Hello,

We are a university group that studies how aircraft change over from hovering to flying on the wing. We need a small electric twin-boom fixed-wing drone that takes off and lands vertically, as a test bed for our own control software. We will build about ten a year, since some will be broken.

We must be able to command upward and forward thrust separately at every moment. The wing should carry the whole aircraft by 22 m/s, and our turns reach 2 g. We carry 0.2 kg of instruments and want at least 4 minutes of hover. If any one motor stops, the aircraft must still come home. Ready to fly, it may weigh 6 kg at most.

Our test bay takes 2.0 m of span and 1.7 m of length, with the propellers turning. The drone travels by car, so it must come apart with hand tools into pieces no longer than 1 m. We fly on dry days, from grass up to 30 mm high. One key on the outside has to cut the current to all the motors.

Please deliver it without its lift propellers. We fit those from our own stock: 10 x 4.5 inch, 5 mm bore, hubs up to 11 mm thick.

A prototyping workshop will make the parts, and two of our technicians will put them together by hand. Ten a year won't pay for moulds, and the workshop can't build anything taller than 300 mm in one piece. Cost matters, but this is a middle-priced research tool, not a cheap one.

Kind regards,
The flight control group

---

**What the aircraft has to lift**

I size the structure for the full 6 kg, or 59 N. The bare aircraft is budgeted at 4.15 kg; wiring and lift propellers add about 0.45 kg and the payload 0.2 kg, so 4.8 kg. A tally by groups comes nearer 5.4 kg (53 N), still to be weighed, and I use that figure for performance. The load cases are hover with a motor stopped, a full pitch command, and a 2 g turn.

**Lift and thrust**

1. *Separate drives for lift and cruise.* Tilting motors would do both jobs with fewer drives, but each would then give upward and forward thrust in a ratio fixed by its tilt. The brief wants them independent, so no motor tilts.

2. *Eight lift rotors.* I take 11 N from each 10 x 4.5 inch propeller, or 10.8 N upward after a 10° lean. Four give 43 N and can't lift 59 N. Six do, but when one stops its diagonal partner must idle too, which leaves 43 N. Eight leave 65 N.

3. *Lift motors: 600 KV outrunners, direct drive.* Hover takes 6.7 N each. That is 49 W ideal, about 82 W at 60% efficiency, and near 6,600 rpm 0.12 N m against 0.22 rated. Full thrust needs about 0.20. A shorter motor rated at 0.15 would do for hover, but not for the 0.18 that six motors need to carry 6 kg. The 20 mm stud holds an 11 mm hub, a 1 mm washer and a 6.2 mm lock nut.

4. *Rotor places.* Motors stand 274 and 630 mm ahead of and behind the middle, so neighbouring discs are 102 mm apart. Booms 500 mm apart leave about 51 mm between disc and pod in plan, at the struts' blisters. The rearmost discs reach forward to x -503 and the fins back to x -547, so that pair hangs underneath. The middle motors stand upright; the end motors lean 10°, inboard in front and outboard behind, and diagonal partners turn opposite ways. If all leaned inboard, an idle end pair would leave up to 2 × 0.174 × 0.63 × 11 = 2.4 N m turning the aircraft. For yaw, 1 N more on one boom's end motors makes 2 × 0.174 × 0.63 = 0.22 N m, and 1 N more on the other boom's middle motors keeps it level.

5. *A tractor and a pusher.* One propeller with the same disc area would be 359 mm across. Its 180 mm radius would strike the ground from an axis 170 mm up. Two of 254 mm clear it by 43 mm, and one remains if the other stops. Each gives 16 N for about 0.32 N m (182 W ideal, 330 W at 55% efficiency, at 10,000 rpm), against a 0.37 peak. That is above the 0.25 rated, so 16 N is for short bursts; about 12.5 N can last.

**Wing, booms and tail**

6. *Wing.* Span is 1,800 mm, with a 135 mm chord that tapers to 83 mm: 0.21 m². At 22 m/s and 6 kg it needs a lift coefficient of 59 / (296 × 0.21) = 0.95, which is high; whether the wing reaches it before it stalls has to be measured.

7. *Telescoped carbon spar, 14, 12 and 10 mm.* In a 2 g turn each side lifts 39 N outside its joint and 15 N inside it, which bends the 14 mm tube at the root rib by 39 × 0.489 + 15 × 0.099 = 20.6 N m. With a section modulus of 117 mm³ it sees 176 MPa, before the booms' weight relieves it.

8. *Booms on 20 mm carbon cores.* Two motors at full thrust bend a core by 10 N m at its front saddle. With 256 mm³ that is 39 MPa, even without struts. Two saddles only 66 mm apart would have to hold the pitching couple alone, with forces of about 150 N. Struts 644 mm apart can take it with 15 N each.

9. *Tail.* A tailplane across two fins ties the booms together. The largest hinge moment is on a rudder, with the full air pressure of 28 m/s on one face: 480 × 0.195 × 0.031² / 2 = 0.045 N m; the servos are rated at 0.2. Arms and horns are both 12 mm, so the ratio is one to one.

**Skins without moulds**

10. *Printed resin over carbon and plywood.* Moulded laminate would be lighter for its strength, but needs the moulds that ten a year can't pay for. Skins are 0.7 to 1 mm, with printed ribs and drain holes. The 300 mm limit splits pod and booms into lengths. The outer wing lengths, 307 and 327 mm, are built on their trailing edges.

11. *The pod's frame.* Two bulkheads, a floor, a deck and two root ribs of 3 mm plywood slot together. A bar across the deck ends in an ear on the left, which takes the arming key's push and pull. Stainless straps hang the ribs on the spar.

**Power and wiring**

12. *One six-cell 4 Ah pack.* Hover draws about 35.5 A: 4 × 0.8 / 35.5 × 60 = 5.4 minutes. A second pack adds 0.59 kg and cuts the margin with two rotors idle from 1.23 to 1.11, so I stay with one. The pack gives 180 A. Left free, the motors could draw 8 × 22 + 2 × 23 = 222 A, so the lift controllers are set to 14.5 A each, which still gives 0.23 N m. All ten then draw 8 × 14.5 + 2 × 23 = 162 A at most.

13. *Fuses and leads.* Each of the ten propeller motors has its own fuse and controller. Leads run inside wing and booms, with blind-mate plugs wherever the aircraft parts for transport. On the power board, plus and minus each fill two layers of 0.14 mm copper, nowhere less than 30 mm wide: 2 × 0.14 × 30 = 8.4 mm², as much as the main leads. At 162 A that warms by about 2 K a second; a single 0.07 mm layer would warm by 30. The arming key stands in the middle of the pod's left wall, under the wing.

**How the pieces are made**

- Skins, fins and control surfaces: resin printing, then filling and painting; bores are finished to size.
- Frames: laser-cut birch plywood with tabs.
- Motor mounts, cooling plates, servo covers, lock plates, nut plates and bars: laser-cut aluminium. Spar straps: laser-cut stainless steel. Horns: milled from ABS sheet.
- Landing bows: 2.5 mm 7075 strip, laser-cut, bent soft and then hardened to T6.
- Saddles: milled. Sleeves, spigots, wing pins, spinners, back plates: turned, with milling where needed.
- Struts: sawn square tube.
- Bought: motors, controllers, servos, carbon tube, battery, avionics, plugs, screws.

**Assembly and service**

1. Slot the frames together and bond them into the middle shell; bolt on the landing bows.
2. Add trays, then nose and tail with their motors.
3. Pass the spar through, bond on the inner wings and bolt the straps.
4. Set the struts, screw the middle booms under the wing and pin the struts.
5. Bond the boom ends on their spigots while these are locked in the middle booms; from then on they part at the lock. Their index pins lean 10°, so each fits its own side only.
6. Slide on and lock the outer wings; screw down the tailplane.
7. Fit cruise propellers and spinners, then battery, covers and key.

For transport, 14 screws free the outer wings, boom ends and tailplane. The centre panel lifts off its magnets to open the power board and autopilot.

**Check against the brief**

- Separate thrust commands: met.
- Own control software: open. The flight controller must be a type that accepts it, which isn't settled yet.
- On the wing by 22 m/s: to be tested.
- 2 g turns: missed at 6 kg. Even at 28 m/s, the cruise propellers' pitch speed, they need a lift coefficient of 118 / (480 × 0.21) = 1.17. The wing must grow, in chord and not in span, to 118 / (480 × 0.95) = 0.26 m², or more if it stalls below 0.95, and the cruise propellers need more pitch to pull at that speed, with their motors' torque worked out anew. The spar is calculated at 176 MPa; joints and skins are to be tested.
- Payload 0.2 kg: strapped to the rear tray; balance to be tested.
- Hover 4 minutes: 5.4 calculated at 5.4 kg, about 4.6 at 6 kg; to be tested.
- One motor stopped: calculated for hover, to be tested. With its diagonal partner idle, the other six can lift 65 N. If an end pair is out, the other two end motors each turn the aircraft with up to 0.174 × 0.63 × 11 = 1.2 N m, but in opposite senses, so the heading holds. They also push it sideways with 2 × 0.174 × 11 = 3.8 N, which a bank of about 3° takes up. If a middle pair is out, the four end motors cancel each other. At 6 kg each working motor needs 0.20 × 59 / 65 = 0.18 N m, within its rated 0.22. As 65 N is only a tenth above 59 N, little is left for steering at 6 kg, and the 11 N per propeller is still to be measured. The thrust that steering takes must be worked out before release. So must one cruise motor's lasting thrust at 22 m/s, against the drag; flight on one cruise motor is then to be tested.
- 6 kg: 4.8 to 5.4 kg estimated, without the larger wing; to be weighed.
- Bay of 2.0 m by 1.7 m: met, 1.80 m by 1.51 m with lift propellers.
- Pieces under 1 m, hand tools: met, longest 854 mm, or 977 mm from corner to corner.
- Grass of 30 mm: met, 43 mm clear on level ground.
- One outside key: met. It is about 170 mm from the nearest rotor disc in plan, where a place beside the front bulkhead would leave only about 90. Stop the motors by radio first all the same.
- Lift propellers: met. They are left out, and hub, washer and nut take 18.2 mm of the 20 mm stud.
- No moulds, 300 mm build height: met. The outer wing lengths stand about 135 mm tall, and the longest other print, the pylon, measures 300 mm and can lie down.
- Cost: not costed. Parts and workshop hours must be priced, and the buyer must be asked for a limit.

Thin skins save mass, and I pay for it in margins. Centre panel, tail shell, middle shell, the deck's ear, strut screws, bonded inserts and battery strap need load tests first. Power board and main leads warm quickly at the full 162 A, and battery plug and arming key carry more than 150 A for ten seconds only, so that peak must stay shorter than that. Some hatches will need their pegs fitted by hand.

The model below doesn't have the larger wing and the new cruise drives yet. They hold up its release for the 2 g turns.

design.py (build123d, millimetres) builds the pieces and their assembly, and ends with product, the parts list, where each made piece names the folder of its shop programs. Its other words: bodies: what moves as one, the first standing still; joins: how the copies of a body hold; joints: a tree, each at 0 in the pose drawn; loops: pins that close a linkage; cables: drawn only; order: each copy with the way it comes from, and how far; show: about six seconds of the product at work; yearly: how many are made in a year; spec: the ratings, loads, sizes and flows of such a product; drives: what moves each axis; tools: tool points with their payload; balances: it walks, flies, swims or balances. Part 1 of 4:

FILE: design.py
"""Twin-boom lift-plus-cruise drone: eight lift motors, a tractor and a pusher, six control surfaces.

x points forward from the middle of the booms, y to the left wing. The skins are printed in resin over carbon
tubes and plywood frames, bonded, filled and painted; their bores and seats are drilled or filed to size. It stands as
delivered, without its lift propellers: it hovers once eight of 10 x 4.5 inch, four of each hand, are under the shaft nuts.
"""
import math
from functools import cache
from typing import NamedTuple

from build123d import *


BOND = 0.1  # bond line, and the play of a spigot on each side
SEAM = 0.3  # gap between panels that part
PLY = 3  # frames and trays
TUBE_UNDER = 0.1  # telescoping carbon tube is ground this much under its size
DRAIN = 3.2  # lets the resin out of a hollow
LEAD_IN, END_CHAMFER = 0.3, 0.6  # of bores, and of turned ends
RIB = 1  # printed ribs
DOWEL_D, INDEX_L = 2, 14  # an index pin clocks each joint that has only a round tube through it

# ---------------------------------------------------------------- pod; z from its axis
POD_Z, POD_WALL = 170, 1
POD_ROWS = (  # x, half width, half height, corner radius; nose and tail are alike
    (127, 80, 109, 12), (189, 78, 106, 14), (251, 71.5, 94.5, 19), (313, 58, 72, 27), (376, 37, 37, 36.5))
POD_MID, POD_W, POD_H, POD_R = POD_ROWS[0]  # the pod is printed in three lengths and its joints are filled
POD_END = POD_ROWS[-1][0]
SHOULDER = POD_H - POD_R  # seam under the centre panel
PANEL_X = 120  # its ends, over the bulkheads
HATCH_LOW, HATCH_STRAIGHT, HATCH_KNEE = 48, (196, 278), (142, 68)  # the inner corner of a hatch's edge passes through the knee
NOSE_EDGE, TAIL_EDGE = (316, 56, 332), (310, 56, 326)  # x and z of its outer knee, x of its end
RIM_W, RIM_T = 5, 1.2  # flange round each opening
POD_HOOPS, RIM_END = POD_ROWS[1:3], 300  # printed hoops
STIFFENER, STRINGERS_Z, SIDE_RIBS_X = 4, (-50, 10, 72), (-45, 45)  # ribs inside the flat sides
PANEL_RIBS_X, PANEL_RIBS_Y = (-68, 10, 57), (-52, -22, 22, 52)  # ribs under the centre panel
LIP_TOP, ARCH_T = 80, 2.5  # the end shells' spigots reach up to here, and the tail's goes on as an arch
MAGNET_D, MAGNET_T = 6, 3
MAGNETS = ((204, 71), (270, 62))  # x, y on the hatch flange
PEG_D, PEG_SHANK, PEG_TIP, PEG_MOUTH, HATCH_PEG = 3, 2.5, (0.8, 3), 1, (236, 68)  # pointed pegs in countersunk holes
NAIL_SLOT = (12, 1.5, 72)  # under a hatch's edge on the left side: length, height, y of its floor
FINGER_POCKET, FINGER_X = (20, 5, 7), 100  # under the centre panel's edge on the left side: length, depth, height
TIES_X, TIE_W, TIE_TAB, TIE_TOP = (104, -104), 12, 8, 102  # cross ties that carry the centre panel
PANEL_MAGNETS = (PANEL_RIBS_Y[0], PANEL_RIBS_Y[-1])  # y on a tie; left and right are poled against each other, for the compass
VENTS, VENT_X, VENT_SIZE = (-40, -20, 0, 20, 40), 365.5, (14, 10)  # slots under each cruise motor, in degrees from the keel
GPS_X, GPS_CAP_D, GPS_D, GPS_T = -42, 35, 32, 8
NOSE_LOCK, NOSE_LOCK_TILT = (326.5, 65.5), 27  # x, z of the hatch's lock plate
LAMP, LAMP_TILT, BUTTON_D, BEZEL_D, BEZEL_T = (356, 49.5), 31, 12, 14, 1.4  # x, z of the status lamp; the safety button has its sizes
BUTTON = (0, 40)  # x, z in the left wall, under the wing and clear of every propeller
BLISTER = (  # along the strut: y, shift in x and z, half length, half height, degrees that its front end rises
    (30, -3, -2, 24, 12, 8), (46, -3, -0.5, 21.5, 11, 10), (61, -2, 0, 16.5, 10, 10), (75, 0, 0, 8.5, 8.5, 0))
BLISTER_WALL, BLISTER_HOLLOW = 1.5, 64  # it is hollow up to this y

# ---------------------------------------------------------------- frames in the pod
FRAME_W, KEEL_BAR, TAB, WINDOW_R = 10, 25, 16, 6
INSIDE_W, INSIDE_H = POD_W - POD_WALL - BOND, POD_H - POD_WALL - BOND
BAY_X = PANEL_X - PLY / 2  # inner face of a bulkhead
DECK_Z, DECK_W, DECK_TAB_Y = -20, 92, 34
KEY_BAR = (34, -40, 72)  # across the deck, out to an ear over the arming socket: width, from y, to y
FLOOR_W, FLOOR_TAB_Y = 108, 20
TRAY_Z, TRAY_W, TRAY_END, TRAY_TAB_Y, TRAY_REST = -65, 66, 306, 20, 297
BULKHEAD_WINDOWS = ((-INSIDE_H + KEEL_BAR, TRAY_Z - 5), (TRAY_Z + 8, DECK_Z - 5), (10, INSIDE_H - FRAME_W))
ROOT_RIB_Z, ROOT_RIB_TAB_Z, ROOT_RIB_WINDOWS = (66, 107.5), 88, ((58, 84, 88, 22), (-70, 80, 76, 14))  # windows: x, z, length, height
SPAR_STRAP, STRAP_Z, STRAP_BOLT_Z = (22, 0.8), (80, 107.85), 85.5  # it hangs a root rib on the spar: width and thickness, lower and upper end
FIREWALL_SIZE, FIREWALL_PEG_Y, FIREWALL_AIR_D, FIREWALL_AIR_R = (68, 58), 28, 13, 16
LEDGE_T, LEDGE_HOLE, MOUTH_D, MOUTH_WALL = 2, 46, 68, 2
TRAY_WINDOW = (36, 26)

# ---------------------------------------------------------------- landing bows
BOW_X, BOW_T, BOW_R, BOW_ANGLE = 117, 2.5, 10, 45
BOW_SHOULDER, BOW_KNEE, BOW_TIP, BOW_W, BOW_TIP_W, BOW_TOE_R = 48, 55, 131, 20, 14, 3
BOW_SCREW, NUT_BAR = (113, 28), (10, 4, 5)  # the bar: diameter of its two eyes, width between them, thickness
BELLY_Z = POD_Z - POD_H

# ---------------------------------------------------------------- wing; z from the spar's axis
WING_Z, WING_WALL, TRAILING_EDGE = 270, 0.7, 1
WING_NOSE, WING_CHORD, WING_THICK, WING_CAMBER, INCIDENCE = 23, 135, 0.13, 0.04, 5
WING_ROOT, WING_SEAM = 70.5, 266
WING_SPLIT = 573  # filled joint between two prints
WING_TIP, TIP_CHORD, TIP_NOSE = 900, 83, 21
TIP_ROUND = ((14, 1), (8, 0.9), (3, 0.62), (0, 0.25))  # distance from the tip, share of the thickness
ROOT_X, ROOT_LOW = (-113, 34), 79  # root fairing: its ends, and its lower edge in the pod's z
ROOT_FILLET = ((WING_ROOT + 1, 1), (78, 0.8), (83, 0.3), (88, 0.07), (94, 0))  # y, how far the section has swollen
SPAR_X, SPAR_WEB, TIP_WEB = -12, 3, 6
CENTRE_SPAR, OUTER_SPAR, TIP_SPAR = (14, -WING_SEAM + 1, WING_SEAM - 1), (12, 170, 560), (10, 520, 700)  # diameter, from y, to y
PIN_X, PIN_D, CARRY_PIN_Y = -74, 5, 112
WING_PIN_Y, WING_LOCK_Y, WING_INDEX_X = (214, 294), 224, -70
DUCT_X, DUCT_W, DUCT_H, DUCT_Z = -38.5, 35, 7, -2.2  # cable way
INNER_RIBS, OUTER_RIBS, TIP_RIBS = (110, 170), (293, 360, 430, 500), (700, 760, 820, 855)
BOOM_RIB, SEAM_RIB = (231, 4), 3  # y and thickness of the rib inside a boom, and thickness of the one outside it
WING_PLUG, WING_PLUG_NOSE = (18, 10, 6), (14, 3.6, 5)
PITOT_Y, PITOT_D, PITOT_OUT, PITOT_IN, SENSOR_D = 790, 4, 70, 22, 7

# ---------------------------------------------------------------- booms; y and z from a boom's axis
BOOM_Y, BOOM_Z, BOOM_R, BOOM_WALL = 250, 240, 16, 0.8
BOOM_TIP, BOOM_JOINT = 700, 410
BOOM_SPLIT = 150  # filled joint between two prints
END_MOTOR, MID_MOTOR, CANT = 630, 274, 10  # the end motors' thrust leans inboard in front and outboard behind
NACELLE_R, NACELLE_RUN, NACELLE_WAIST = 28, 72, (44, 20.5)
NACELLE_NOSE = ((26, 25.3), (46, 18.8), (61, 10.3))
MOUNT_T, MOUNT_BOLTS, MOUNT_ARM, MOUNT_FILLET = 2, 38, 7, 7  # cross mount
SEAT_Z, SEAT_L, SEAT_FLARE, SEAT_T, SEAT_HOLE = 15, 52, 4, 1.8, 27
FLAT_Z, COOLER = -23, (38, 27, 1)  # cooling plate opposite each motor
PYLON_FRONT = ((WING_NOSE, 27, 8), (37, 21.5, 4.5), (51, 18, 2.8), (65, 16.4, 2.15), (79, BOOM_R, 2))  # x, height, fullness
PYLON_REAR = ((-BOOM_SPLIT, BOOM_R, 2), (-137, 16.1, 2.4), (-124, 16.2, 4), (WING_NOSE - WING_CHORD, 16.3, 8))
PYLON_MIDDLE = ((-80, 25, 8), (12, 33, 8))  # high enough for the wing to meet a full wall
PYLON_ROOM = ((WING_NOSE - 7, 13.4, 21), (WING_NOSE + 5, 12.6, 20.5), (39, 11, 16), (50, 9, 11))  # x, half width, height
PYLON_HOOPS, HOOP = (-130, -110, 60, 105), 0.5  # low ribs inside the skin
CORE_D, CORE_MID, CORE_END = 20, 325, 652
CHEEK_T, CHEEK_Y = 1.6, 8.5  # pairs of ribs that hold the core and leave a cable way above and below it
PYLON_CHEEK, MID_CHEEKS, END_CHEEKS = 40, (198, 360), (440, 510, 560, 596)
SEAT_RIB_T, SEAT_RIB_W, SEAT_RIB_FOOT = 2, 32, (29, -4)  # under a mount's fore and aft screws, round the core; width and z of its lower end
INDEX_R, INDEX_BOSS = 13.3, 4.4  # under the core
WEEP_D, WEEP_X = 4, 24  # rain that enters under a motor leaves here
SLEEVE_D, SLEEVE_FROM, SLEEVE_WINDOW = 22, 300, (338, 23, 13)
SPIGOT_D, SPIGOT_IN, SPIGOT_BONDED, SPIGOT_BORE = CORE_D - 0.08, 40, 26, 16
BOOM_PLUG_L, BOOM_PLUG_NOSE = 12, (10, 9, 6)
LOCK_PLATE, LOCK_PITCH, LOCK_X, LOCK_TOP = (18, 9, 2), 9, 399.5, 15.7
SADDLE_X, SADDLE_TOP, SADDLE_EAR, SADDLE_W, SADDLE_BOLT_Y = (3, -63), 17, 5, 30, 12.6
SADDLE_L, SADDLE_REACH, SADDLE_RING_R, SADDLE_NOTCH, SADDLE_CORNER = 13, 4, 11.6, 16.4, 3
NUT_PLATE, NUT_PLATE_SHIFT, NUT_PLATE_Z = (6, 33, 4), 1, -6  # in the wing over each saddle, with an end in each of the two boom ribs
PYLON_PLUG, PYLON_PLUG_H, PYLON_PLUG_NOSE = (34, 16), (7, 6), (28, 10, 5)  # heights of socket and plug
STRUT_X, STRUT_W, STRUT_WALL, STRUT_SLOPE = 322, 10, 1, 6.5
STRUT_FROM, STRUT_TO, STRUT_SOCKET, SOCKET_W = 13, 216, 26.5, 14  # along the strut from the boom's axis
SOCKET_FLARE = ((10, 17, 11, 9), (17, 11, 8.5, 4.5), (23, 7.6, 7.4, 1))  # along the strut, half length, half height, corner radius
STRUT_PINS = (23, 208)  # at each end an M2 screw, tightened to 0.15 N m, pins the strut through both its walls
STRUT_SEAT = STRUT_W / 2 + 0.15  # half the width of a socket's hole

# ---------------------------------------------------------------- tail
TAIL_Z, TAIL_WALL, TAIL_TIP = 475, 0.7, 256
TAIL_NOSE, TAIL_CHORD, TAIL_THICK = -456, 90, 11.2
FIN_ROOT, FIN_TOP = BOOM_Z + 18.5, TAIL_Z - 6
FIN_NOSE, FIN_TOP_NOSE, FIN_TAIL, FIN_THICK = -446, -452, -547, 11.6
PLINTH = ((5.5, 8, 6), (2.7, 2, 1.5), (0, 0, 0))  # below the fin's root: depth, more chord ahead, more thickness
TAIL_SPAR_D, FIN_SPAR_X, TAIL_SPAR_X, TAIL_SPAR_Y, FIN_SPAR_Z = 6, -465, -469, 253, (BOOM_Z - 12, FIN_TOP - 3)
FIN_RIBS, TAIL_RIBS, TAIL_DUCT_X, TAIL_DUCT_W, TAIL_INDEX_X = (310, 420), (60, 190), -486, 32, -530
TAIL_PLUG, TAIL_PLUG_L, TAIL_PLUG_NOSE = (7.6, 5), (7, 2.5), (5.6, 2.6, 4)  # lengths of socket and plug
TAIL_SCREWS, TAIL_SCREW_SEAT, TAIL_LEAD_X = (-478, -510), 1.8, -494

# ---------------------------------------------------------------- control surfaces; x from the hinge, y from the horn
AILERON_SPAN, AILERON_SHARE, AILERON_HORN = (586, 872), 0.765, 625
ELEVATOR_SPAN, ELEVATOR_X, ELEVATOR_HORN = (20, 234), -520, 118
RUDDER_SPAN, RUDDER_X, RUDDER_HORN = (262.5, 457), -516, 359
FLAP_GAP, COVE_LIP, HINGE_PIN_IN, HINGE_PIN_L = 0.4, 2.2, 8, 12
SERVO_X, SERVO_L, SERVO_H, SERVO_T, SERVO_NOSE, SERVO_Y = 30, 23.5, 17, 8, 6, 2.5
HINGE_BUSH, HINGE_BORE = (3.5, 3), DOWEL_D + 0.03  # outside diameter and length
SERVO_LEAD_Y, SERVO_PLAY, ARM_R, ARM_T, ARM_HUB = 11, 0.25, 12, 1.5, 6.5
SERVO_BACK = SERVO_X + SERVO_NOSE - SERVO_L  # the end that its lead leaves
COVER, COVER_AT, COVER_SCREW_EDGE, COVER_SLOT = (28, 34, 0.8), (24.25, 8.5), 3, (13, 4)
ROD_D, CLEVIS, CLEVIS_FORK, CLEVIS_PIN = 2, (12, 4, 3.7), 6.5, 1.6  # M2 pushrod; a clevis's length from its pin, height and width
ROD_L, EYE_D = SERVO_X - 2 * CLEVIS_FORK, CLEVIS_PIN + 0.05  # with the hinge's bush, 0.6 degrees of play in all
HORN_TAB = (-11, -4)

# ---------------------------------------------------------------- drives
MOTOR_BOLTS, MOTOR_FOOT, SHAFT_D = 19, 3.5, 5  # four M3 on a 19 circle, M5 shaft
LIFT_MOTOR = dict(bell=31.5, height=24, stator=26, stack=12, stud=20)  # for a hub of up to 11; the rear pair hangs underneath
CRUISE_MOTOR = dict(bell=34, height=27, stator=28, stack=12, stud=22)
CRUISE_LAND = 12  # the stud is plain this far, and centres back plate and propeller
LIFT_ESC, CRUISE_ESC, CRUISE_ESC_X = (32, 16, 5.5), (24, 52, 9), 292
CRUISE_SEAT = 381.5  # the back plate sits on the motor here
FIREWALL_X = CRUISE_SEAT - CRUISE_MOTOR["height"]
SPINNER_R, SPINNER_L, SPINNER_BASE, SPINNER_LAND, SPINNER_TIP_R = 35, 45, 0.5, 3, 0.6
SPINNER_PILOT, SPINNER_WEB, SPINNER_BORE, SPINNER_SLOT = 33.3, (18.5, 21.5), (8.5, 32), (17, 14)  # radius and depth inside
SPINNER_SCREW_R, SPINNER_SCREW_SEAT = 12.5, 24.5
PLATE_R, PLATE_SKIRT, PLATE_WEB, PLATE_HUB, PLATE_PILOT = 36, 4.5, 1.7, (16, 3.5), SPINNER_PILOT - 0.025
PLATE_AIR = ((24, 8, 22.5, 11), (12, 4, 45, 6))  # air holes over the motor: radius, number, first angle, diameter
PLATE_BORE = SHAFT_D + 0.02  # reamed, so that the spinner runs true
PROP_R, PROP_PITCH, PROP_HUB, PROP_ANGLES = 127, 152, (17, 10), (21, 28)  # 10 x 6 inch
PROP_BLADE = ((5, 10, 6), (20, 12, 4.5), (40, 19, 3.2), (65, 24, 2.5), (90, 22, 1.9), (112, 15, 1.3), (PROP_R, 5, 0.8))  # radius, chord, thickness

# ---------------------------------------------------------------- supply and avionics
BATTERY, BATTERY_X, STRAPS_X, STRAP = (140, 45, 45), 205, (165, 245), (16, 1)
PAYLOAD_X = -STRAPS_X[0]  # a third strap holds it on the rear tray
QS8, QS8_NOSE, QS8_PITCH, QS8_L = (30, 14.5), (26, 11, 12), 14, (24, 20)  # QS8-S; lengths of socket and plug
BATTERY_PLUG_X, BATTERY_PLUG_Z = 130, -2
ARMING_AT = (0, DECK_Z - QS8[1] / 2)  # x, z: flat under the deck's ear, which takes the push and pull
BOARD, BOARD_CORNER, BOARD_X, BOARD_HOLES, SPACER = (104, 80, 1.6), 3, 2, (96, 72), 8  # four layers of 0.14 mm copper, two for each pole
BATTERY_PADS, BATTERY_HOLE = ((44, 10), (44, -10)), 5  # plus, minus; the leads are soldered through the board
XT30, XT60 = (5, 1.8), (7.2, 4.5)  # pitch and hole of the sockets on the board
LIFT_PADS = [((x, s * 30), (x, s * (30 + XT30[0]))) for s in (1, -1) for x in (21, 12, 3, -6)]  # plus, minus; left first, front first
CRUISE_PADS = [((9, y), (9 - XT60[0], y)) for y in (-11, 11)]  # tractor, pusher
BOARD_PLUGS = ((-47, -21), (-47, 1), (-47, 23))  # avionics, right servos, left servos
AUTOPILOT, AUTOPILOT_X, PORT_PITCH, PAD_T = (54, 39, 17), -85, 3.6, 3
RECEIVER, RECEIVER_X, RADIO, RADIO_X = (22, 34, 8), -220, (28, 50, 11), -256
RECEIVER_AERIAL, RADIO_AERIAL = (3, 32), (8, 52)  # diameter, height; resin skins let their waves through

SCREWS = {  # head diameter, head height, key
    "ISO4762": {2: (3.8, 2, 1.5), 2.5: (4.5, 2.5, 2), 3: (5.5, 3, 2.5)}, "ISO7380": {2.5: (4.7, 1.4, 1.5), 3: (5.7, 1.65, 2), 4: (7.6, 2.2, 2.5)},
    "ISO10642": {2: (4.48, 1.24, 1.3)}, "TAPPING": {1.7: (3.2, 1.4, 1.2)}}
CLEAR = {1.7: 2, 2: 2.2, 2.5: 2.8, 3: 3.4, 4: 4.5}
INSERT_L = {2: 3, 2.5: 4, 3: 4}
CUT, KEEP = Mode.SUBTRACT, Mode.INTERSECT
UP = (Align.CENTER, Align.CENTER, Align.MIN)
HERE = Location()
DOWN, AHEAD, ASTERN, LEFT, RIGHT = (0, 0, -1), (1, 0, 0), (-1, 0, 0), (0, 1, 0), (0, -1, 0)
ALONG_X, ALONG_Y = Rot(0, 90, 0), Rot(-90, 0, 0)  # turn a piece's z that way
FACING, UPRIGHT, OVER = ALONG_X * Rot(0, 0, 90), Rot(90, 0, 0), Rot(180, 0, 0)  # stand a flat piece across x, or along it; turn it over


# ================================================================ features
def block(x, y, z, mode=Mode.ADD, at=HERE):
    """A box over three ranges; a single number stands for that much to each side."""
    spans = [(-s, s) if isinstance(s, (int, float)) else s for s in (x, y, z)]
    with Locations(at * Pos(*(sum(s) / 2 for s in spans))):
        Box(*(abs(b - a) for a, b in spans), mode=mode)


def rod(a, b, d, mode=Mode.ADD, at=HERE):
    """A cylinder from point a to point b."""
    way = Vector(b) - Vector(a)
    with Locations(at * Plane(origin=a, z_dir=way).location):
        Cylinder(d / 2, way.length, align=UP, mode=mode)


def posts(places, d, z0, z1, mode=Mode.ADD, at=HERE):
    """Upright bosses or holes."""
    with Locations(*[at * Pos(x, y, min(z0, z1)) for x, y in places]):
        Cylinder(d / 2, abs(z1 - z0), align=UP, mode=mode)


def lead_in(point, way, d, size=LEAD_IN, at=HERE):
    """The chamfer at the mouth of a bore that runs from that point along that way."""
    with Locations(at * Plane(origin=point, z_dir=way).location):
        Cone(d / 2 + size, d / 2 - size, 2 * size, align=UP, mode=CUT)


def insert_holes(places, d, top, way, at=HERE):
    """Seats for brass inserts, with room under them for the screw's tip. Epoxy fills their knurl: cured resin doesn't melt."""
    posts(places, d + 1.1, top - way, top + way * INSERT_L[d], CUT, at)
    posts(places, d + 0.3, top, top + way * (INSERT_L[d] + 1.5), CUT, at)


def index_hole(at):
    """For an index pin that lies along z across a joint at z = 0."""
    posts([(0, 0)], DOWEL_D + BOND, -INDEX_L / 2 - 0.5, INDEX_L / 2 + 0.5, CUT, at)
    for way in (1, -1):
        lead_in((0, 0, 0), (0, 0, way), DOWEL_D + BOND, 0.5, at)


def pegs(places, top, tip):
    """Pegs that hang from top down to their points."""
    posts(places, PEG_D, tip + PEG_TIP[1], top)
    with Locations(*[(x, y, tip) for x, y in places]):
        Cone(PEG_TIP[0] / 2, PEG_D / 2, PEG_TIP[1], align=UP)


def square(x, y):
    return [(i * x, j * y) for i in (1, -1) for j in (1, -1)]


def cross(d):
    return [(d / 2, 0), (0, d / 2), (-d / 2, 0), (0, -d / 2)]


def other_hand(part):
    with BuildPart() as piece:
        mirror(part, about=Plane.XZ)
    return piece.part


def opposite(place, flat=False):
    """The same place on the aircraft's other side; a flat piece is turned over for it."""
    p, flip = Plane(place), lambda v: (v.X, -v.Y, v.Z)
    there = Plane(flip(p.origin), flip(p.x_dir), flip(p.z_dir)).location
    return there * Rot(180, 0, 0) if flat else there


def both(*places, flat=False):
    """Places on the left side, then the same on the right."""
    return [*places, *(opposite(p, flat) for p in places)]


# ================================================================ aerofoils
class Foil(NamedTuple):
    """A section across y: NACA four-digit camber with the -64 thickness, which leaves room for a servo."""
    y: float
    nose: float
    chord: float
    thick: float
    camber: float = 0
    incidence: float = 0
    z: float = 0
    edge: float = TRAILING_EDGE

    def mid(self, x):
        f = (self.nose - x) / self.chord
        arch = 1 - ((f - 0.4) / (0.4 if f < 0.4 else 0.6)) ** 2
        return self.z + self.camber * self.chord * arch - math.tan(math.radians(self.incidence)) * (self.nose - x)

    def half(self, x):
        f = min(max((self.nose - x) / self.chord, 0), 1)
        front = 2.969 * math.sqrt(f) - 2.469 * f + 1.754 * f ** 2 - 2.669 * f ** 3
        rear = 3.333 * (1 - f) - 2.778 * (1 - f) ** 2
        return self.thick / 2 * (front if f < 0.4 else rear) + self.edge / 2 * max((f - 0.4) / 0.6, 0) ** 2

    def point(self, x, side=0, wall=0):
        """On the upper (1) or lower (-1) skin, wall inside it; 0 gives the mean line."""
        inset = wall * math.hypot(1, self.half(x - 0.5) - self.half(x + 0.5))
        return Vector(x, self.y, self.mid(x) + side * (self.half(x) - inset))

    def skin(self, x0, x1, side, wall=0):
        steps = [(k / 10) ** 1.5 for k in range(11)]
        return Edge.make_spline([self.point(x0 + (x1 - x0) * s, side, wall) for s in steps], parameters=list(range(11)))

    def hollow_end(self, wall):
        x = self.nose - self.chord
        while self.half(x) < wall + 0.5:
            x += 0.25
        return x

    def outline(self):
        points = [self.point(self.nose - self.chord * (k / 9) ** 2, 1 if k < 0 else -1) for k in range(-9, 10)]
        return Face(Wire([Edge.make_spline(points, parameters=list(range(19))), Edge.make_line(points[-1], points[0])]))

    def room(self, wall, rear=None):
        ends = self.nose - 2.5, self.hollow_end(wall) if rear is None else rear
        top, bottom = self.skin(*ends, 1, wall), self.skin(*ends, -1, wall)
        return Face(Wire([top, Edge.make_line(top @ 1, bottom @ 1), bottom, Edge.make_line(bottom @ 0, top @ 0)]))

    def flap(self, hinge, wall=0):
        """What lies behind a hinge, with a round nose about it."""
        rear = self.hollow_end(wall) if wall else self.nose - self.chord
        top, bottom = self.skin(hinge, rear, 1, wall), self.skin(hinge, rear, -1, wall)
        nose = Edge.make_three_point_arc(bottom @ 0, self.point(hinge) + Vector((top @ 0 - bottom @ 0).length / 2, 0, 0), top @ 0)
        return Face(Wire([top, Edge.make_line(top @ 1, bottom @ 1), bottom, nose]))

    def cove(self, hinge):
        """The room that a flap needs in the fixed part."""
        r, at = self.half(hinge) + FLAP_GAP, self.point(hinge)
        lip = math.sqrt(r * r - COVE_LIP ** 2)
        corners = [at + Vector(x, 0, z) for x, z in ((COVE_LIP, lip), (COVE_LIP, 15), (-45, 15), (-45, -15), (COVE_LIP, -15), (COVE_LIP, -lip))]
        return Face(Wire([*Wire.make_polygon(corners, close=False).edges(), Edge.make_three_point_arc(corners[-1], at + Vector(r, 0, 0), corners[0])]))


def wing_foil(y, swell=0):
    out = max(y - WING_SEAM, 0) / (WING_TIP - WING_SEAM)
    chord = WING_CHORD + (TIP_CHORD - WING_CHORD) * out
    foil = Foil(y, WING_NOSE + (TIP_NOSE - WING_NOSE) * out + 10 * swell, chord + 10 * swell, WING_THICK * chord + 4.5 * swell,
                WING_CAMBER * (1 - swell / 2), INCIDENCE - 2 * swell, edge=TRAILING_EDGE + 14 * swell)
    return foil._replace(z=-foil.mid(SPAR_X) - 2.2 * swell)


def tail_foil(y):
    return Foil(y, TAIL_NOSE, TAIL_CHORD, TAIL_THICK)


def fin_foil(y, ahead=0, fatter=0):
    """A fin lies on its side: its y is the height above the floor."""
    nose = FIN_NOSE + (FIN_TOP_NOSE - FIN_NOSE) * (y - FIN_ROOT) / (FIN_TOP - FIN_ROOT) + ahead
    return Foil(y, nose, nose - FIN_TAIL, FIN_THICK + fatter, edge=TRAILING_EDGE + fatter / 2)


class Surface(NamedTuple):
    """A control surface: the sections and hinge line of its parent, its span, and where its horn stands."""
    foil: object
    hinge_x: object
    span: tuple
    horn: float
    wall: float

    def hinge(self, y):
        a, b = (self.foil(end).point(self.hinge_x(end)) for end in self.span)
        return a + (b - a) * ((y - a.Y) / (b.Y - a.Y))

    def frame(self):
        """On the hinge at the horn: y along the hinge, x toward the servo, whose cover lies flush at -z."""
        origin = self.hinge(self.horn)
        along = (self.hinge(self.horn + 1) - origin).normalized()
        ahead = self.foil(self.horn).point(origin.X + COVER_AT[0], -1) + Vector(0, 0, SERVO_T / 2 + COVER[2] + 0.2) - origin
        ahead -= along * ahead.dot(along)
        return Plane(origin, ahead, ahead.cross(along)).location

    def pins(self):
        """The two hinge pins, each pointing into the surface."""
        way = (self.hinge(self.span[1]) - self.hinge(self.span[0])).normalized()
        return [Plane(self.hinge(y) - way * s * (HINGE_PIN_L - HINGE_PIN_IN), z_dir=way * s).location for y, s in zip(self.span, (1, -1))]


AILERON = Surface(wing_foil, lambda y: wing_foil(y).nose - AILERON_SHARE * wing_foil(y).chord, AILERON_SPAN, AILERON_HORN, WING_WALL)
ELEVATOR = Surface(tail_foil, lambda y: ELEVATOR_X, ELEVATOR_SPAN, ELEVATOR_HORN, TAIL_WALL)
RUDDER = Surface(fin_foil, lambda y: RUDDER_X, RUDDER_SPAN, RUDDER_HORN, TAIL_WALL)
BUSH_Z = HINGE_PIN_L - HINGE_PIN_IN + 0.2  # along a hinge pin: the bush lies just within its surface's end
COVER_SCREWS = [(COVER_AT[0] + x, COVER_AT[1] + y) for x, y in square(COVER[0] / 2 - COVER_SCREW_EDGE, COVER[1] / 2 - COVER_SCREW_EDGE)]

# ================================================================ main places
POD, WING, TAIL, BOOM = Pos(0, 0, POD_Z), Pos(0, 0, WING_Z), Pos(0, 0, TAIL_Z), Pos(0, BOOM_Y, BOOM_Z)  # the left boom
ABOUT = Rot(0, 0, 180)
ENDS = (HERE, ABOUT)  # nose, tail
RIGHT_FIN = Pos(0, -BOOM_Y, 0) * Rot(90, 0, 0)
NACELLES = [Pos(x, 0, 0) * Rot(lean, 0, 0) * turn for x, lean, turn in (  # on the left boom; x points to the nearer tip, z along the shaft
    (END_MOTOR, CANT, HERE), (MID_MOTOR, 0, HERE), (-MID_MOTOR, 0, ABOUT), (-END_MOTOR, -CANT, Rot(0, 180, 0)))]
STRUT = Pos(STRUT_X, 0, 0) * Rot(STRUT_SLOPE, 0, 0)  # on the left boom; the strut runs along -y
NOSE_LOCK_AT = Pos(NOSE_LOCK[0], 0, NOSE_LOCK[1]) * Rot(0, NOSE_LOCK_TILT, 0)
LAMP_AT = Pos(LAMP[0], 0, LAMP[1]) * Rot(0, LAMP_TILT, 0)
BUTTON_AT = Pos(BUTTON[0], POD_W + BEZEL_T, BUTTON[1]) * ALONG_Y
LOCK_SCREWS = [(LOCK_PITCH / 2, 0), (-LOCK_PITCH / 2, 0)]
SPIGOT_SCREWS_Z = [LOCK_X + x - BOOM_JOINT for x, _ in LOCK_SCREWS]
SADDLE_BOLTS = [(x, y) for x in SADDLE_X for y in (SADDLE_BOLT_Y, -SADDLE_BOLT_Y)]
PIN_Z = wing_foil(0).mid(PIN_X)
WING_LOCK_Z = PIN_Z - 7  # under the lock screw's head
WING_INDEX = Pos(wing_foil(WING_SPLIT).point(WING_INDEX_X)) * ALONG_Y
TAIL_INDEX = Pos(TAIL_INDEX_X, 0, 0) * ALONG_Y
SADDLE_BACKS = [x + SADDLE_REACH - SADDLE_L for x in SADDLE_X]
PITOT = Pos(wing_foil(PITOT_Y).nose, PITOT_Y, wing_foil(PITOT_Y).mid(SPAR_X + PITOT_IN)) * ALONG_X
WING_OVER_BOOM, WING_OVER_POD = WING_Z - BOOM_Z, WING_Z - POD_Z


# ================================================================ pod
def pod_section(x, w, h, r):
    with BuildSketch(Plane.YZ.offset(x)) as section:
        RectangleRounded(2 * w, 2 * h, r)
    return section.sketch.face()


def pod_prism(x0, x1, inset=0, mode=Mode.ADD):
    extrude(pod_section(x0, POD_W - inset, POD_H - inset, POD_R - inset), x1 - x0, dir=(1, 0, 0), mode=mode)


@cache
def pod_end(inset=0):
    """The nose's outer body, or what lies inset inside it."""
    sections = []
    for k, (x, w, h, r) in enumerate(POD_ROWS):
        a, b = POD_ROWS[max(k - 1, 0)], POD_ROWS[min(k + 1, len(POD_ROWS) - 1)]
        side, top = (inset * math.hypot(1, (b[i] - a[i]) / (b[0] - a[0])) for i in (1, 2))
        sections.append(pod_section(x, w - side, h - top, r - top))
    with BuildPart() as body:
        loft(sections)
    return body.part


def hatch_space(edge, grow=0, drop=0, mode=Mode.ADD):
    """All that lies above a hatch's edge, as seen from the side."""
    (x0, z0), (x1, z1, far) = HATCH_KNEE, edge
    low, start, end = HATCH_LOW - drop, (POD_MID - 1.2 - grow, SHOULDER + 15), (far + grow, 76)
    with BuildSketch(Plane.XZ) as side:
        with BuildLine():
            Spline(start, (x0 - grow, z0 - drop), (HATCH_STRAIGHT[0], low), tangents=((0.02, -1), (1, 0)))
            Line((HATCH_STRAIGHT[0], low), (HATCH_STRAIGHT[1], low))
            Spline((HATCH_STRAIGHT[1], low), (x1 + grow, z1 - drop), end, tangents=((1, 0), (0.1, 1)))
            Polyline(end, (end[0], POD_H + 10), (start[0], POD_H + 10), start)
        make_face()
    extrude(side.sketch, POD_W + 10, both=True, mode=mode)


def mirror_y(*points):
    return [(x, s * y) for x, y in points for s in (1, -1)]


def pod_struts():
    """The frames of the two struts in the nose, about the pod's axis."""
    return both(POD.inverse() * BOOM * STRUT)


@cache
def pod_end_skin(edge):
    """The hollow end of the pod, before its hatch is cut free: hoops, a flange on both sides of the hatch's edge,
    a tie for the struts, a ledge for the firewall, a thicker mouth with a bead, a rest for the tray and bosses for the magnets."""
    with BuildPart() as mouth:
        block((FIREWALL_X + 1, POD_END - 1), POD_W, POD_W)
        add(pod_end(MOUTH_WALL), mode=CUT)
    with BuildPart() as inside:
        hatch_space(edge, RIM_T, RIM_T)
        hatch_space(edge, -RIM_T, -RIM_T, CUT)
        plan = [(x - (k == 0) * 5, w - RIM_W) for k, (x, w, _, _) in enumerate(POD_ROWS)]
        with BuildSketch() as opening:
            Polygon(*[(x, -w) for x, w in plan], *plan[::-1], align=None)
        extrude(opening.sketch, POD_H + 20, mode=CUT)
        block((RIM_END, POD_END), POD_H, POD_H + 20, CUT)
        for (x, w, h, r), t in ((POD_ROWS[0], 2), *[(row, RIB) for row in POD_HOOPS]):
            with BuildSketch(Plane.YZ.offset(x - 1)) as hoop:
                Rectangle(2 * POD_H, 2 * POD_H + 10)
                RectangleRounded(2 * (w - RIM_W), 2 * (h - RIM_W), r - RIM_W / 2, mode=CUT)
            extrude(hoop.sketch, t + (x == POD_MID))
        for at, way in zip(pod_struts(), (-1, 1)):
            block(SOCKET_W / 2, (way * (BOOM_Y - 70), way * (BOOM_Y + 3.5)), SOCKET_W / 2, at=at)
        for x, hole in ((FIREWALL_X, LEDGE_HOLE), (POD_END - LEDGE_T, MOUTH_D)):
            with BuildSketch(Plane.YZ.offset(x)) as ledge:
                Rectangle(2 * POD_W, 2 * POD_W)
                Circle(hole / 2, mode=CUT)
            extrude(ledge.sketch, LEDGE_T)
        add(mouth.part)
        for y in (FIREWALL_PEG_Y, -FIREWALL_PEG_Y):
            rod((FIREWALL_X - PLY, y, 0), (FIREWALL_X, y, 0), PEG_D - 2 * BOND)
        block((TRAY_REST, TRAY_REST + RIB * 2), TRAY_W / 2, (-POD_H, TRAY_Z))
        for x, y in mirror_y(*MAGNETS, HATCH_PEG):
            long = 4.2 if x != HATCH_PEG[0] else NAIL_SLOT[0] / 2 + 1.5
            block((x - long, x + long), (y - math.copysign(4.2, y), math.copysign(POD_W + 5, y)), (HATCH_LOW - MAGNET_T - 1, HATCH_LOW + MAGNET_T + 1))
    with BuildPart() as room:
        add(pod_end(POD_WALL))
        add(inside.part, mode=CUT)
    with BuildPart() as skin:
        add(pod_end())
        add(room.part, mode=CUT)
    return skin.part


def end_shell(edge, left):
    """What nose and tail share; left is the sign of y on the aircraft's left. The spigot enters the middle shell and stops on the bulkhead.
    Air enters the slots under the nose, washes the tractor's motor, both controllers and the pusher's motor, and leaves under the tail."""
    with BuildPart() as lip:
        pod_prism(PANEL_X + PLY / 2 + BOND, POD_MID + 0.5, POD_WALL + BOND)
        pod_prism(PANEL_X, POD_MID + 1, POD_WALL + BOND + 1.2, CUT)
        block((PANEL_X, POD_MID + 1), POD_W, (LIP_TOP, POD_H), CUT)
    with BuildPart() as holes:
        hatch_space(edge)
        for at, way in zip(pod_struts(), (-1, 1)):
            block(STRUT_SEAT, (way * 150, way * (BOOM_Y + 2.5)), STRUT_SEAT, at=at)
            rod((-SOCKET_W, way * STRUT_PINS[1], 0), (STRUT_SEAT + 0.7, way * STRUT_PINS[1], 0), CLEAR[2], at=at)
        posts(mirror_y(*MAGNETS), MAGNET_D + BOND, HATCH_LOW - MAGNET_T, HATCH_LOW + 1)
        posts(mirror_y(HATCH_PEG), PEG_D + 0.4, HATCH_LOW - MAGNET_T - 2, HATCH_LOW + 1)
        block(NAIL_SLOT[0] / 2, (left * NAIL_SLOT[2], left * POD_W), (-NAIL_SLOT[1], 1), at=Pos(HATCH_PEG[0], 0, HATCH_LOW))
        for angle in VENTS:
            with BuildSketch(Plane(Rot(angle, 0, 0) * Pos(VENT_X, 0, -MOUTH_D / 2 + 3))):
                SlotOverall(*VENT_SIZE)
            extrude(amount=-25)
    with BuildPart() as shell:
        add(pod_end_skin(edge))
        add(holes.part, mode=CUT)
        for x, y in mirror_y(HATCH_PEG):
            lead_in((x, y, HATCH_LOW), DOWN, PEG_D + 0.4, PEG_MOUTH)
        add(lip.part)
    return shell.part


def make_tail_shell():
    """Its arch backs the strip of skin between the rear hatch and the centre panel."""
    with BuildPart() as arch:
        pod_prism(PANEL_X + PLY / 2 + BOND, POD_MID - 2 * SEAM, POD_WALL + BOND)
        pod_prism(PANEL_X, POD_MID, POD_WALL + BOND + ARCH_T, CUT)
        block((PANEL_X, POD_MID), POD_W, (LIP_TOP - 2, POD_H), KEEP)
    with BuildPart() as shell:
        add([end_shell(TAIL_EDGE, -1), arch.part])
    return shell.part


def lock_pocket(at):
    with BuildSketch(Plane(at * Pos(0, 0, -LOCK_PLATE[2]))) as pocket:
        SlotOverall(LOCK_PLATE[0] + 0.5, LOCK_PLATE[1] + 0.5)
    extrude(pocket.sketch, 6, mode=CUT)


def blister_sections(inset=0):
    sections = []
    for y, dx, dz, a, b, rise in BLISTER:
        with BuildSketch(Plane(pod_struts()[0] * Pos(dx, y - BOOM_Y, dz) * ALONG_Y)) as section:
            Ellipse(a - inset, b - inset, rotation=-rise)
        sections.append(section.sketch.face())
    return sections


def make_nose_shell():
    """With a hollow blister round each strut, the seat of the status lamp and one half of the hatch's lock."""
    at = pod_struts()[0]
    with BuildPart() as blister:
        loft(blister_sections())
        add(pod_end(POD_WALL / 2), mode=CUT)
        hatch_space(NOSE_EDGE, 0.1, 0.1, CUT)
        block(STRUT_SEAT, (-150, -STRUT_TO - 20), STRUT_SEAT, CUT, at)
    with BuildPart() as hollow:
        loft(blister_sections(BLISTER_WALL))
        block(SOCKET_W / 2, BOOM_Y, SOCKET_W / 2, CUT, at)
        block(POD_W, (BLISTER_HOLLOW - BOOM_Y, 0), POD_W, CUT, at)
        hatch_space(NOSE_EDGE, RIM_T + 0.3, RIM_T + 0.3, CUT)
    with BuildPart() as bosses:
        block((-3, 11), 6, (-7.5, -0.5), at=NOSE_LOCK_AT)
        hatch_space(NOSE_EDGE, 0.1, 0.1, CUT)
        posts([(0, 0)], BEZEL_D + 2, -5, -0.9, at=LAMP_AT)
    with BuildPart() as shell:
        add(end_shell(NOSE_EDGE, 1))
        add([blister.part, other_hand(blister.part), bosses.part])
        add([hollow.part, other_hand(hollow.part)], mode=CUT)
        lock_pocket(NOSE_LOCK_AT)
        insert_holes(LOCK_SCREWS[:1], 2, -LOCK_PLATE[2], -1, NOSE_LOCK_AT)
        posts([(0, 0)], BEZEL_D + 0.4, -BEZEL_T, 5, CUT, LAMP_AT)
        posts([(0, 0)], BUTTON_D + 2 * BOND, -16, 0, CUT, LAMP_AT)
    return shell.part


def hatch(edge):
    """It lifts straight off its flange: two pegs place it and four magnets hold it."""
    with BuildPart() as cover:
        add(pod_end_skin(edge))
        hatch_space(edge, -SEAM, mode=KEEP)
        posts(mirror_y(*MAGNETS), MAGNET_D + BOND, HATCH_LOW - 1, HATCH_LOW + MAGNET_T, CUT)
        pegs(mirror_y(HATCH_PEG), HATCH_LOW + 1, HATCH_LOW - PEG_SHANK - PEG_TIP[1])
    return cover.part


def make_rear_hatch():
    return hatch(TAIL_EDGE)


def make_front_hatch():
    """It reaches back to the centre panel, and its front edge passes between the lock's two screws."""
    with BuildPart() as extras:
        block((-10, 3), 6, (-7.5, -0.7), at=NOSE_LOCK_AT)
        hatch_space(NOSE_EDGE, -SEAM - BOND, mode=KEEP)
    with BuildPart() as strip:
        pod_prism(PANEL_X + SEAM, POD_MID)
        pod_prism(PANEL_X, POD_MID, POD_WALL, CUT)
        block((PANEL_X, POD_MID), POD_W + 1, (-POD_H - 1, SHOULDER + SEAM), CUT)
    with BuildPart() as cover:
        add(hatch(NOSE_EDGE))
        add([strip.part, extras.part])
        lock_pocket(NOSE_LOCK_AT)
        insert_holes(LOCK_SCREWS[1:], 2, -LOCK_PLATE[2], -1, NOSE_LOCK_AT)
    return cover.part


def wing_root_notches(gap):
    for side in (1, -1):
        block((ROOT_X[0] - gap, ROOT_X[1] + gap), (side * (WING_ROOT - gap), side * POD_H), (ROOT_LOW - gap, POD_H + 1), CUT)


def make_middle_shell():
    with BuildPart() as shell:
        pod_prism(-POD_MID, POD_MID)
        pod_prism(-POD_MID, POD_MID, POD_WALL, CUT)
        block((-PANEL_X, POD_MID), POD_W + 1, (SHOULDER, POD_H + 1), CUT)
        block((-POD_MID, SEAM - POD_MID), POD_W + 1, (SHOULDER, POD_H + 1), CUT)
        wing_root_notches(BOND)
        for side in (1, -1):
            wall = (side * (POD_W - POD_WALL - STIFFENER), side * (POD_W - POD_WALL / 2))
            for z in STRINGERS_Z:
                block(BAY_X - 1, wall, (z, z + RIB))
            for x in SIDE_RIBS_X:
                block((x, x + RIB), wall, (-SHOULDER, STRINGERS_Z[-1]))
        posts(square(*BOW_SCREW), CLEAR[4], -POD_H - 1, -POD_H + 2, CUT)
        block(QS8[0] / 2 + SEAM, (POD_W - 2, POD_W + 1), QS8[1] / 2 + SEAM, CUT, Pos(ARMING_AT[0], 0, ARMING_AT[1]))  # the arming socket stands free in it
        posts([(0, 0)], BEZEL_D + 2, -BEZEL_T - 4, -BEZEL_T, at=BUTTON_AT)
        posts([(0, 0)], BUTTON_D + 2 * BOND, -16, 0, CUT, BUTTON_AT)
        at, (long, deep, high) = Pos(FINGER_X, POD_W, SHOULDER), FINGER_POCKET
        block(long / 2 + RIB, (-deep - RIB, 0), (-high - RIB, 0), at=at)
        block(long / 2, (-deep, 1), (-high, 1), CUT, at)
    return shell.part


def on_ties(places):
    return [(x, y) for x in TIES_X for y in places]


def make_centre_panel():
    """The pod's top between the hatches, with a well for the satellite receiver. It lifts off the cross ties, where two pegs
    place it and four magnets hold it, and lays the power board and the autopilot open."""
    floor, ribs = POD_H - 1 - GPS_T - 0.5, (POD_H - POD_WALL - STIFFENER, POD_H - POD_WALL / 2)
    with BuildPart() as panel:
        pod_prism(-PANEL_X + SEAM, PANEL_X - SEAM)
        pod_prism(-PANEL_X, PANEL_X, POD_WALL, CUT)
        block(PANEL_X, POD_W + 1, (-POD_H - 1, SHOULDER + SEAM), CUT)
        wing_root_notches(SEAM)
        for x in (*PANEL_RIBS_X, *TIES_X):
            block((x - RIB / 2, x + RIB / 2), WING_ROOT - PLY - 1, ribs)
        for y in PANEL_RIBS_Y:
            block((TIES_X[-1], TIES_X[0]), (y - RIB / 2, y + RIB / 2), ribs)
        block((SPAR_X - 9, SPAR_X + 9), WING_ROOT - PLY - 2, (POD_H - 2.5, ribs[1]))  # a bridge where the ribs give way to the spar
        rod((SPAR_X, PLY - WING_ROOT, WING_OVER_POD), (SPAR_X, WING_ROOT - PLY, WING_OVER_POD), CENTRE_SPAR[0] + 2 * SEAM, CUT)
        posts(on_ties(PANEL_MAGNETS), MAGNET_D + 2.4, TIE_TOP, ribs[1])
        posts(on_ties(PANEL_MAGNETS), MAGNET_D + BOND, TIE_TOP, TIE_TOP + MAGNET_T, CUT)
        pegs(on_ties([0]), ribs[1], TIE_TOP - PEG_SHANK - PEG_TIP[1])
        posts([(GPS_X, 0)], GPS_CAP_D + 2, POD_H - 2, POD_H)
        posts([(GPS_X, 0)], GPS_D + 2.6, floor - 1, POD_H)
        posts([(GPS_X, 0)], GPS_CAP_D + 0.4, POD_H - 1, POD_H, CUT)
        posts([(GPS_X, 0)], GPS_D + 0.6, floor, POD_H, CUT)
        posts([(GPS_X, 0)], GPS_D - 10, floor - 1, floor, CUT)
    return panel.part


def make_receiver_cap():
    with BuildPart() as cap:
        Cylinder(GPS_CAP_D / 2, 1, align=UP)
        chamfer(cap.edges().group_by(Axis.Z)[-1], 0.3)
    return cap.part


# ================================================================ wing and tail
def span_rib(y, duct_x, duct_w, duct_z=0, duct_h=DUCT_H, t=RIB):
    """A rib with its cable way, to be left standing in a room."""
    with BuildPart() as rib:
        block((duct_x - 100, duct_x + 100), (y, y + t), 25)
        with BuildSketch(Plane.XZ.offset(-y)):
            with Locations((duct_x, duct_z)):
                SlotOverall(duct_w, duct_h)
        extrude(amount=2 * t, both=True, mode=CUT)
    return rib.part


def duct(y0, y1, x=DUCT_X, w=DUCT_W, z=DUCT_Z, h=DUCT_H):
    with BuildSketch(Plane.XZ.offset(-y0)) as slot:
        with Locations((x, z)):
            SlotOverall(w, h)
    extrude(slot.sketch, y1 - y0, dir=(0, 1, 0), mode=CUT)


def plug_seat(y0, y1, grow, mode):
    block((DUCT_X - WING_PLUG[0] / 2 - grow, DUCT_X + WING_PLUG[0] / 2 + grow), (y0, y1), (DUCT_Z - WING_PLUG[2] / 2 - grow, DUCT_Z + WING_PLUG[2] / 2 + grow), mode)


def pylon_socket_seat():
    """A frame in the lower skin; the socket's mouth is level with the saddles' ears."""
    mouth, (long, wide) = Pos(DUCT_X, BOOM_Y, SADDLE_TOP - WING_OVER_BOOM), PYLON_PLUG
    block(long / 2 + 1.2, wide / 2 + 1.2, (1, PYLON_PLUG_H[0] - 1.5), at=mouth)
    block(long / 2 + BOND, wide / 2 + BOND, (0, PYLON_PLUG_H[0]), CUT, mouth)


def nut_plate_seats(grow):
    """Open toward the seam."""
    wide, long, high = NUT_PLATE
    for x in SADDLE_X:
        block(wide / 2 + grow, (-long / 2 - grow, long), (BOND - grow, high + BOND + grow), CUT, Pos(x, BOOM_Y - NUT_PLATE_SHIFT, NUT_PLATE_Z))


def leave_spar_web(d, y0, y1):
    """In a wing's room: a web between the skins and the spar. The ribs place the spar, and glue fills the gap to the web."""
    block((SPAR_X - SPAR_WEB / 2, SPAR_X + SPAR_WEB / 2), WING_TIP, 20, CUT)
    rod((SPAR_X, y0, 0), (SPAR_X, y1, 0), d + 3 * BOND)


def nose_drain(foil, y0, y1, behind=9):
    rod(*(foil(y).point(foil(y).nose - behind) for y in (y0, y1)), DRAIN, CUT)


def tail_drain(y0, y1, x=PIN_X - 10):
    rod(*(wing_foil(y).point(x) for y in (y0, y1)), DRAIN, CUT)

@cache
def make_left_inner_wing():
    """From the root fairing, which fills the pod's shoulder, to the seam outside the boom. The boom's screws pass through solid pads
    into two nut plates, which slide in from the seam and lie in the two ribs that close round the spar."""
    foil, down = wing_foil(0), Pos(0, 0, -WING_OVER_POD)
    bolts, pads = [(x, BOOM_Y + y) for x, y in SADDLE_BOLTS], SADDLE_TOP - WING_OVER_BOOM
    with BuildPart() as shoulder:
        pod_prism(*ROOT_X)
        block(ROOT_X, (WING_ROOT, POD_W + 1), (ROOT_LOW, POD_H + 1), KEEP)
    with BuildPart() as recess:
        pod_prism(ROOT_X[0] + 2.5, ROOT_X[1] - 2.5, 1.4)
        block(ROOT_X, (WING_ROOT - 1, POD_W), (ROOT_LOW + 2.5, POD_H - 2.5), KEEP)
        block((SPAR_X - 9, SPAR_X + 9), POD_W, POD_H, CUT)
        block((PIN_X - 4.5, PIN_X + 4.5), POD_W, POD_H, CUT)
    with BuildPart() as room:
        loft([wing_foil(y).room(WING_WALL) for y in (WING_ROOT + 3, WING_SEAM - SEAM_RIB)], ruled=True)
        leave_spar_web(CENTRE_SPAR[0], POD_W, WING_SEAM - SEAM_RIB)
        add([span_rib(y, DUCT_X, DUCT_W, DUCT_Z) for y in INNER_RIBS], mode=CUT)
        add(span_rib(BOOM_RIB[0], DUCT_X, DUCT_W, DUCT_Z, t=BOOM_RIB[1]), mode=CUT)
        posts(bolts, 7, -20, NUT_PLATE_Z, CUT)
        nut_plate_seats(1.2)
        block((PIN_X - 3.6, PIN_X + 3.6), (WING_PIN_Y[0] - 2, WING_SEAM), 20, CUT)
        block((PIN_X - 3.6, PIN_X + 3.6), (WING_ROOT, CARRY_PIN_Y + 2), 20, CUT)
        plug_seat(WING_SEAM - 5, WING_SEAM, 1.2, CUT)
        block((SPAR_X - 9.5, WING_NOSE), (WING_ROOT, POD_W + 1), 20, CUT)
    with BuildPart() as wing:
        loft([wing_foil(y, swell).outline() for y, swell in ROOT_FILLET])
        loft([wing_foil(y).outline() for y in (ROOT_FILLET[-1][0], WING_SEAM - SEAM / 2)], ruled=True)
        add(down * shoulder.part)
        for x, y in SADDLE_BOLTS:
            block(SADDLE_REACH, [math.copysign(w / 2, y) for w in (SADDLE_NOTCH, SADDLE_W - 2 * BOND)], (pads, foil.mid(x)), at=Pos(x, BOOM_Y))
        posts([(PIN_X, WING_LOCK_Y)], 7, WING_LOCK_Z, PIN_Z)
        add(room.part, mode=CUT)
        add(down * recess.part, mode=CUT)
        pylon_socket_seat()
        rod((SPAR_X, 0, 0), (SPAR_X, WING_SEAM, 0), CENTRE_SPAR[0] + 1.5 * BOND, CUT)
        rod((PIN_X, 0, PIN_Z), (PIN_X, CARRY_PIN_Y + 0.5, PIN_Z), PIN_D + BOND, CUT)
        rod((PIN_X, WING_PIN_Y[0] - 0.5, PIN_Z), (PIN_X, WING_SEAM, PIN_Z), PIN_D + 2 * BOND, CUT)
        lead_in((SPAR_X, WING_ROOT, 0), (0, 1, 0), CENTRE_SPAR[0] + 1.5 * BOND)
        lead_in((PIN_X, WING_ROOT, PIN_Z), (0, 1, 0), PIN_D + BOND)
        lead_in((PIN_X, WING_SEAM - SEAM / 2, PIN_Z), (0, -1, 0), PIN_D + 2 * BOND)
        nut_plate_seats(BOND)
        posts(bolts, CLEAR[2.5], pads, NUT_PLATE_Z + NUT_PLATE[2] + 0.7, CUT)
        posts([(PIN_X, WING_LOCK_Y)], CLEAR[2.5], WING_LOCK_Z, PIN_Z + 4, CUT)
        insert_holes([(0, 0)], 3, 0, 1, down * Pos(SPAR_X, WING_ROOT, STRAP_BOLT_Z) * ALONG_Y)
        plug_seat(WING_SEAM - WING_PLUG[1] - 1, WING_SEAM, BOND, CUT)
        nose_drain(wing_foil, ROOT_FILLET[-1][0], WING_SEAM + 1)
        tail_drain(ROOT_FILLET[-1][0], WING_SEAM + 1)
    return wing.part


def make_right_inner_wing():
    return other_hand(make_left_inner_wing())


@cache
def make_left_outer_wing():
    """From the seam to the aileron's panel."""
    ends = (WING_SEAM + SEAM / 2, WING_SPLIT - BOND / 2)
    with BuildPart() as room:
        loft([wing_foil(y).room(WING_WALL) for y in (ends[0] + 1.5, ends[1] - 1.5)], ruled=True)
        leave_spar_web(OUTER_SPAR[0], ends[0] + 1.5, OUTER_RIBS[-1])
        add([span_rib(y, DUCT_X, 24, DUCT_Z, 6) for y in OUTER_RIBS], mode=CUT)
        block((PIN_X - 3.6, PIN_X + 3.6), (0, WING_PIN_Y[1] + 2), 20, CUT)
        plug_seat(WING_SEAM, WING_SEAM + 5, 1.2, CUT)
        block(INDEX_BOSS / 2, (-INDEX_L / 2 - 1.5, 0), 20, CUT, Pos(WING_INDEX.position))
    with BuildPart() as wing:
        loft([wing_foil(y).outline() for y in ends], ruled=True)
        add(room.part, mode=CUT)
        for d, _, end in (OUTER_SPAR, TIP_SPAR):
            rod((SPAR_X, 0, 0), (SPAR_X, end + 0.5, 0), d + BOND, CUT)
        rod((PIN_X, 0, PIN_Z), (PIN_X, WING_PIN_Y[1], PIN_Z), PIN_D + BOND, CUT)
        lead_in((SPAR_X, ends[0], 0), (0, 1, 0), OUTER_SPAR[0] + BOND)
        lead_in((PIN_X, ends[0], PIN_Z), (0, 1, 0), PIN_D + BOND)
        plug_seat(WING_SEAM, WING_SEAM + WING_PLUG[1] + 1, BOND, CUT)
        duct(WING_SPLIT - 3, WING_SPLIT, w=16, h=5)
        index_hole(WING_INDEX)
        nose_drain(wing_foil, WING_SEAM, WING_SPLIT)
        tail_drain(WING_SEAM - 1, OUTER_RIBS[0] + 2)
    return wing.part


def make_right_outer_wing():
    return other_hand(make_left_outer_wing())


def fixed_room(surface, y0, y1, spar_x):
    """The room ahead of a control surface's cove, less the spar's web and the servo's seat."""
    rear = lambda y: surface.hinge(y).X + surface.foil(y).half(surface.hinge(y).X) + FLAP_GAP + 1
    with BuildPart() as room:
        loft([surface.foil(y).room(surface.wall, rear(y)) for y in (y0, y1)], ruled=True)
        block((spar_x - SPAR_WEB / 2, spar_x + SPAR_WEB / 2), WING_TIP, 20, CUT)
        at = surface.frame()
        block(COVER[0] / 2 + 1, COVER[1] / 2 + 1, (-20, -SERVO_T / 2 + 1), CUT, at * Pos(*COVER_AT))
        block((SERVO_BACK - 1.3, SERVO_X + SERVO_NOSE + 1.3), (SERVO_Y - 1.3, SERVO_Y + SERVO_H + 1.3), 20, CUT, at)
        posts(COVER_SCREWS, 4.6, -20, 20, CUT, at)
    return room.part


def cut_for_surface(surface):
    """Cove, holes for the hinge pins, and the servo's pocket under its cover."""
    at, (y0, y1) = surface.frame(), surface.span
    loft([surface.foil(y).cove(surface.hinge(y).X) for y in (y0 - FLAP_GAP, y1 + FLAP_GAP)], ruled=True, mode=CUT)
    for pin in surface.pins():
        posts([(0, 0)], DOWEL_D + BOND, -35, HINGE_PIN_L, CUT, pin)
    block(COVER[0] / 2 + 0.25, COVER[1] / 2 + 0.25, (-12, -SERVO_T / 2), CUT, at * Pos(*COVER_AT))
    front, deep = SERVO_X + SERVO_NOSE + SERVO_PLAY, SERVO_T / 2 + SERVO_PLAY
    block((SERVO_BACK - SERVO_PLAY, front), (SERVO_Y - SERVO_PLAY, SERVO_Y + SERVO_H + SERVO_PLAY), deep, CUT, at)
    block((SERVO_X - SERVO_NOSE, front), (-2.5, SERVO_Y), deep, CUT, at)
    rod((SERVO_BACK - 4, SERVO_LEAD_Y, 0), (SERVO_BACK, SERVO_LEAD_Y, 0), 4.5, CUT, at)
    posts(COVER_SCREWS, 1.4, -SERVO_T / 2 - 1, 2.2, CUT, at)


def flap(surface):
    """A hollow control surface with solid ends for its bushes and a slot for its horn."""
    y0, y1 = surface.span
    with BuildPart() as room:
        loft([surface.foil(y).flap(surface.hinge(y).X, surface.wall) for y in (y0 + 1.2, y1 - 1.2)], ruled=True)
        block((HORN_TAB[0] - 1.5, HORN_TAB[1] + 1.2), ARM_T / 2 + 1.5, 20, CUT, surface.frame())
        for y, way in zip(surface.span, (1, -1)):
            block((-2.8, 10), (0, way * (HINGE_PIN_IN + 2)), 20, CUT, Pos(surface.hinge(y)))
    with BuildPart() as piece:
        loft([surface.foil(y).flap(surface.hinge(y).X) for y in surface.span], ruled=True)
        add(room.part, mode=CUT)
        for pin in surface.pins():
            posts([(0, 0)], DOWEL_D + 0.4, 0, HINGE_PIN_L + 0.5, CUT, pin)
            posts([(0, 0)], HINGE_BUSH[0] + BOND, 0, BUSH_Z + HINGE_BUSH[1], CUT, pin)
        for y in surface.span:
            at = surface.foil(y).point(surface.hinge(y).X - 5)
            rod(at - Vector(0, 2, 0), at + Vector(0, 2, 0), DRAIN, CUT)
        block((HORN_TAB[0] - BOND, HORN_TAB[1] + BOND), ARM_T / 2 + BOND, (-10, BOND), CUT, surface.frame())
    return piece.part
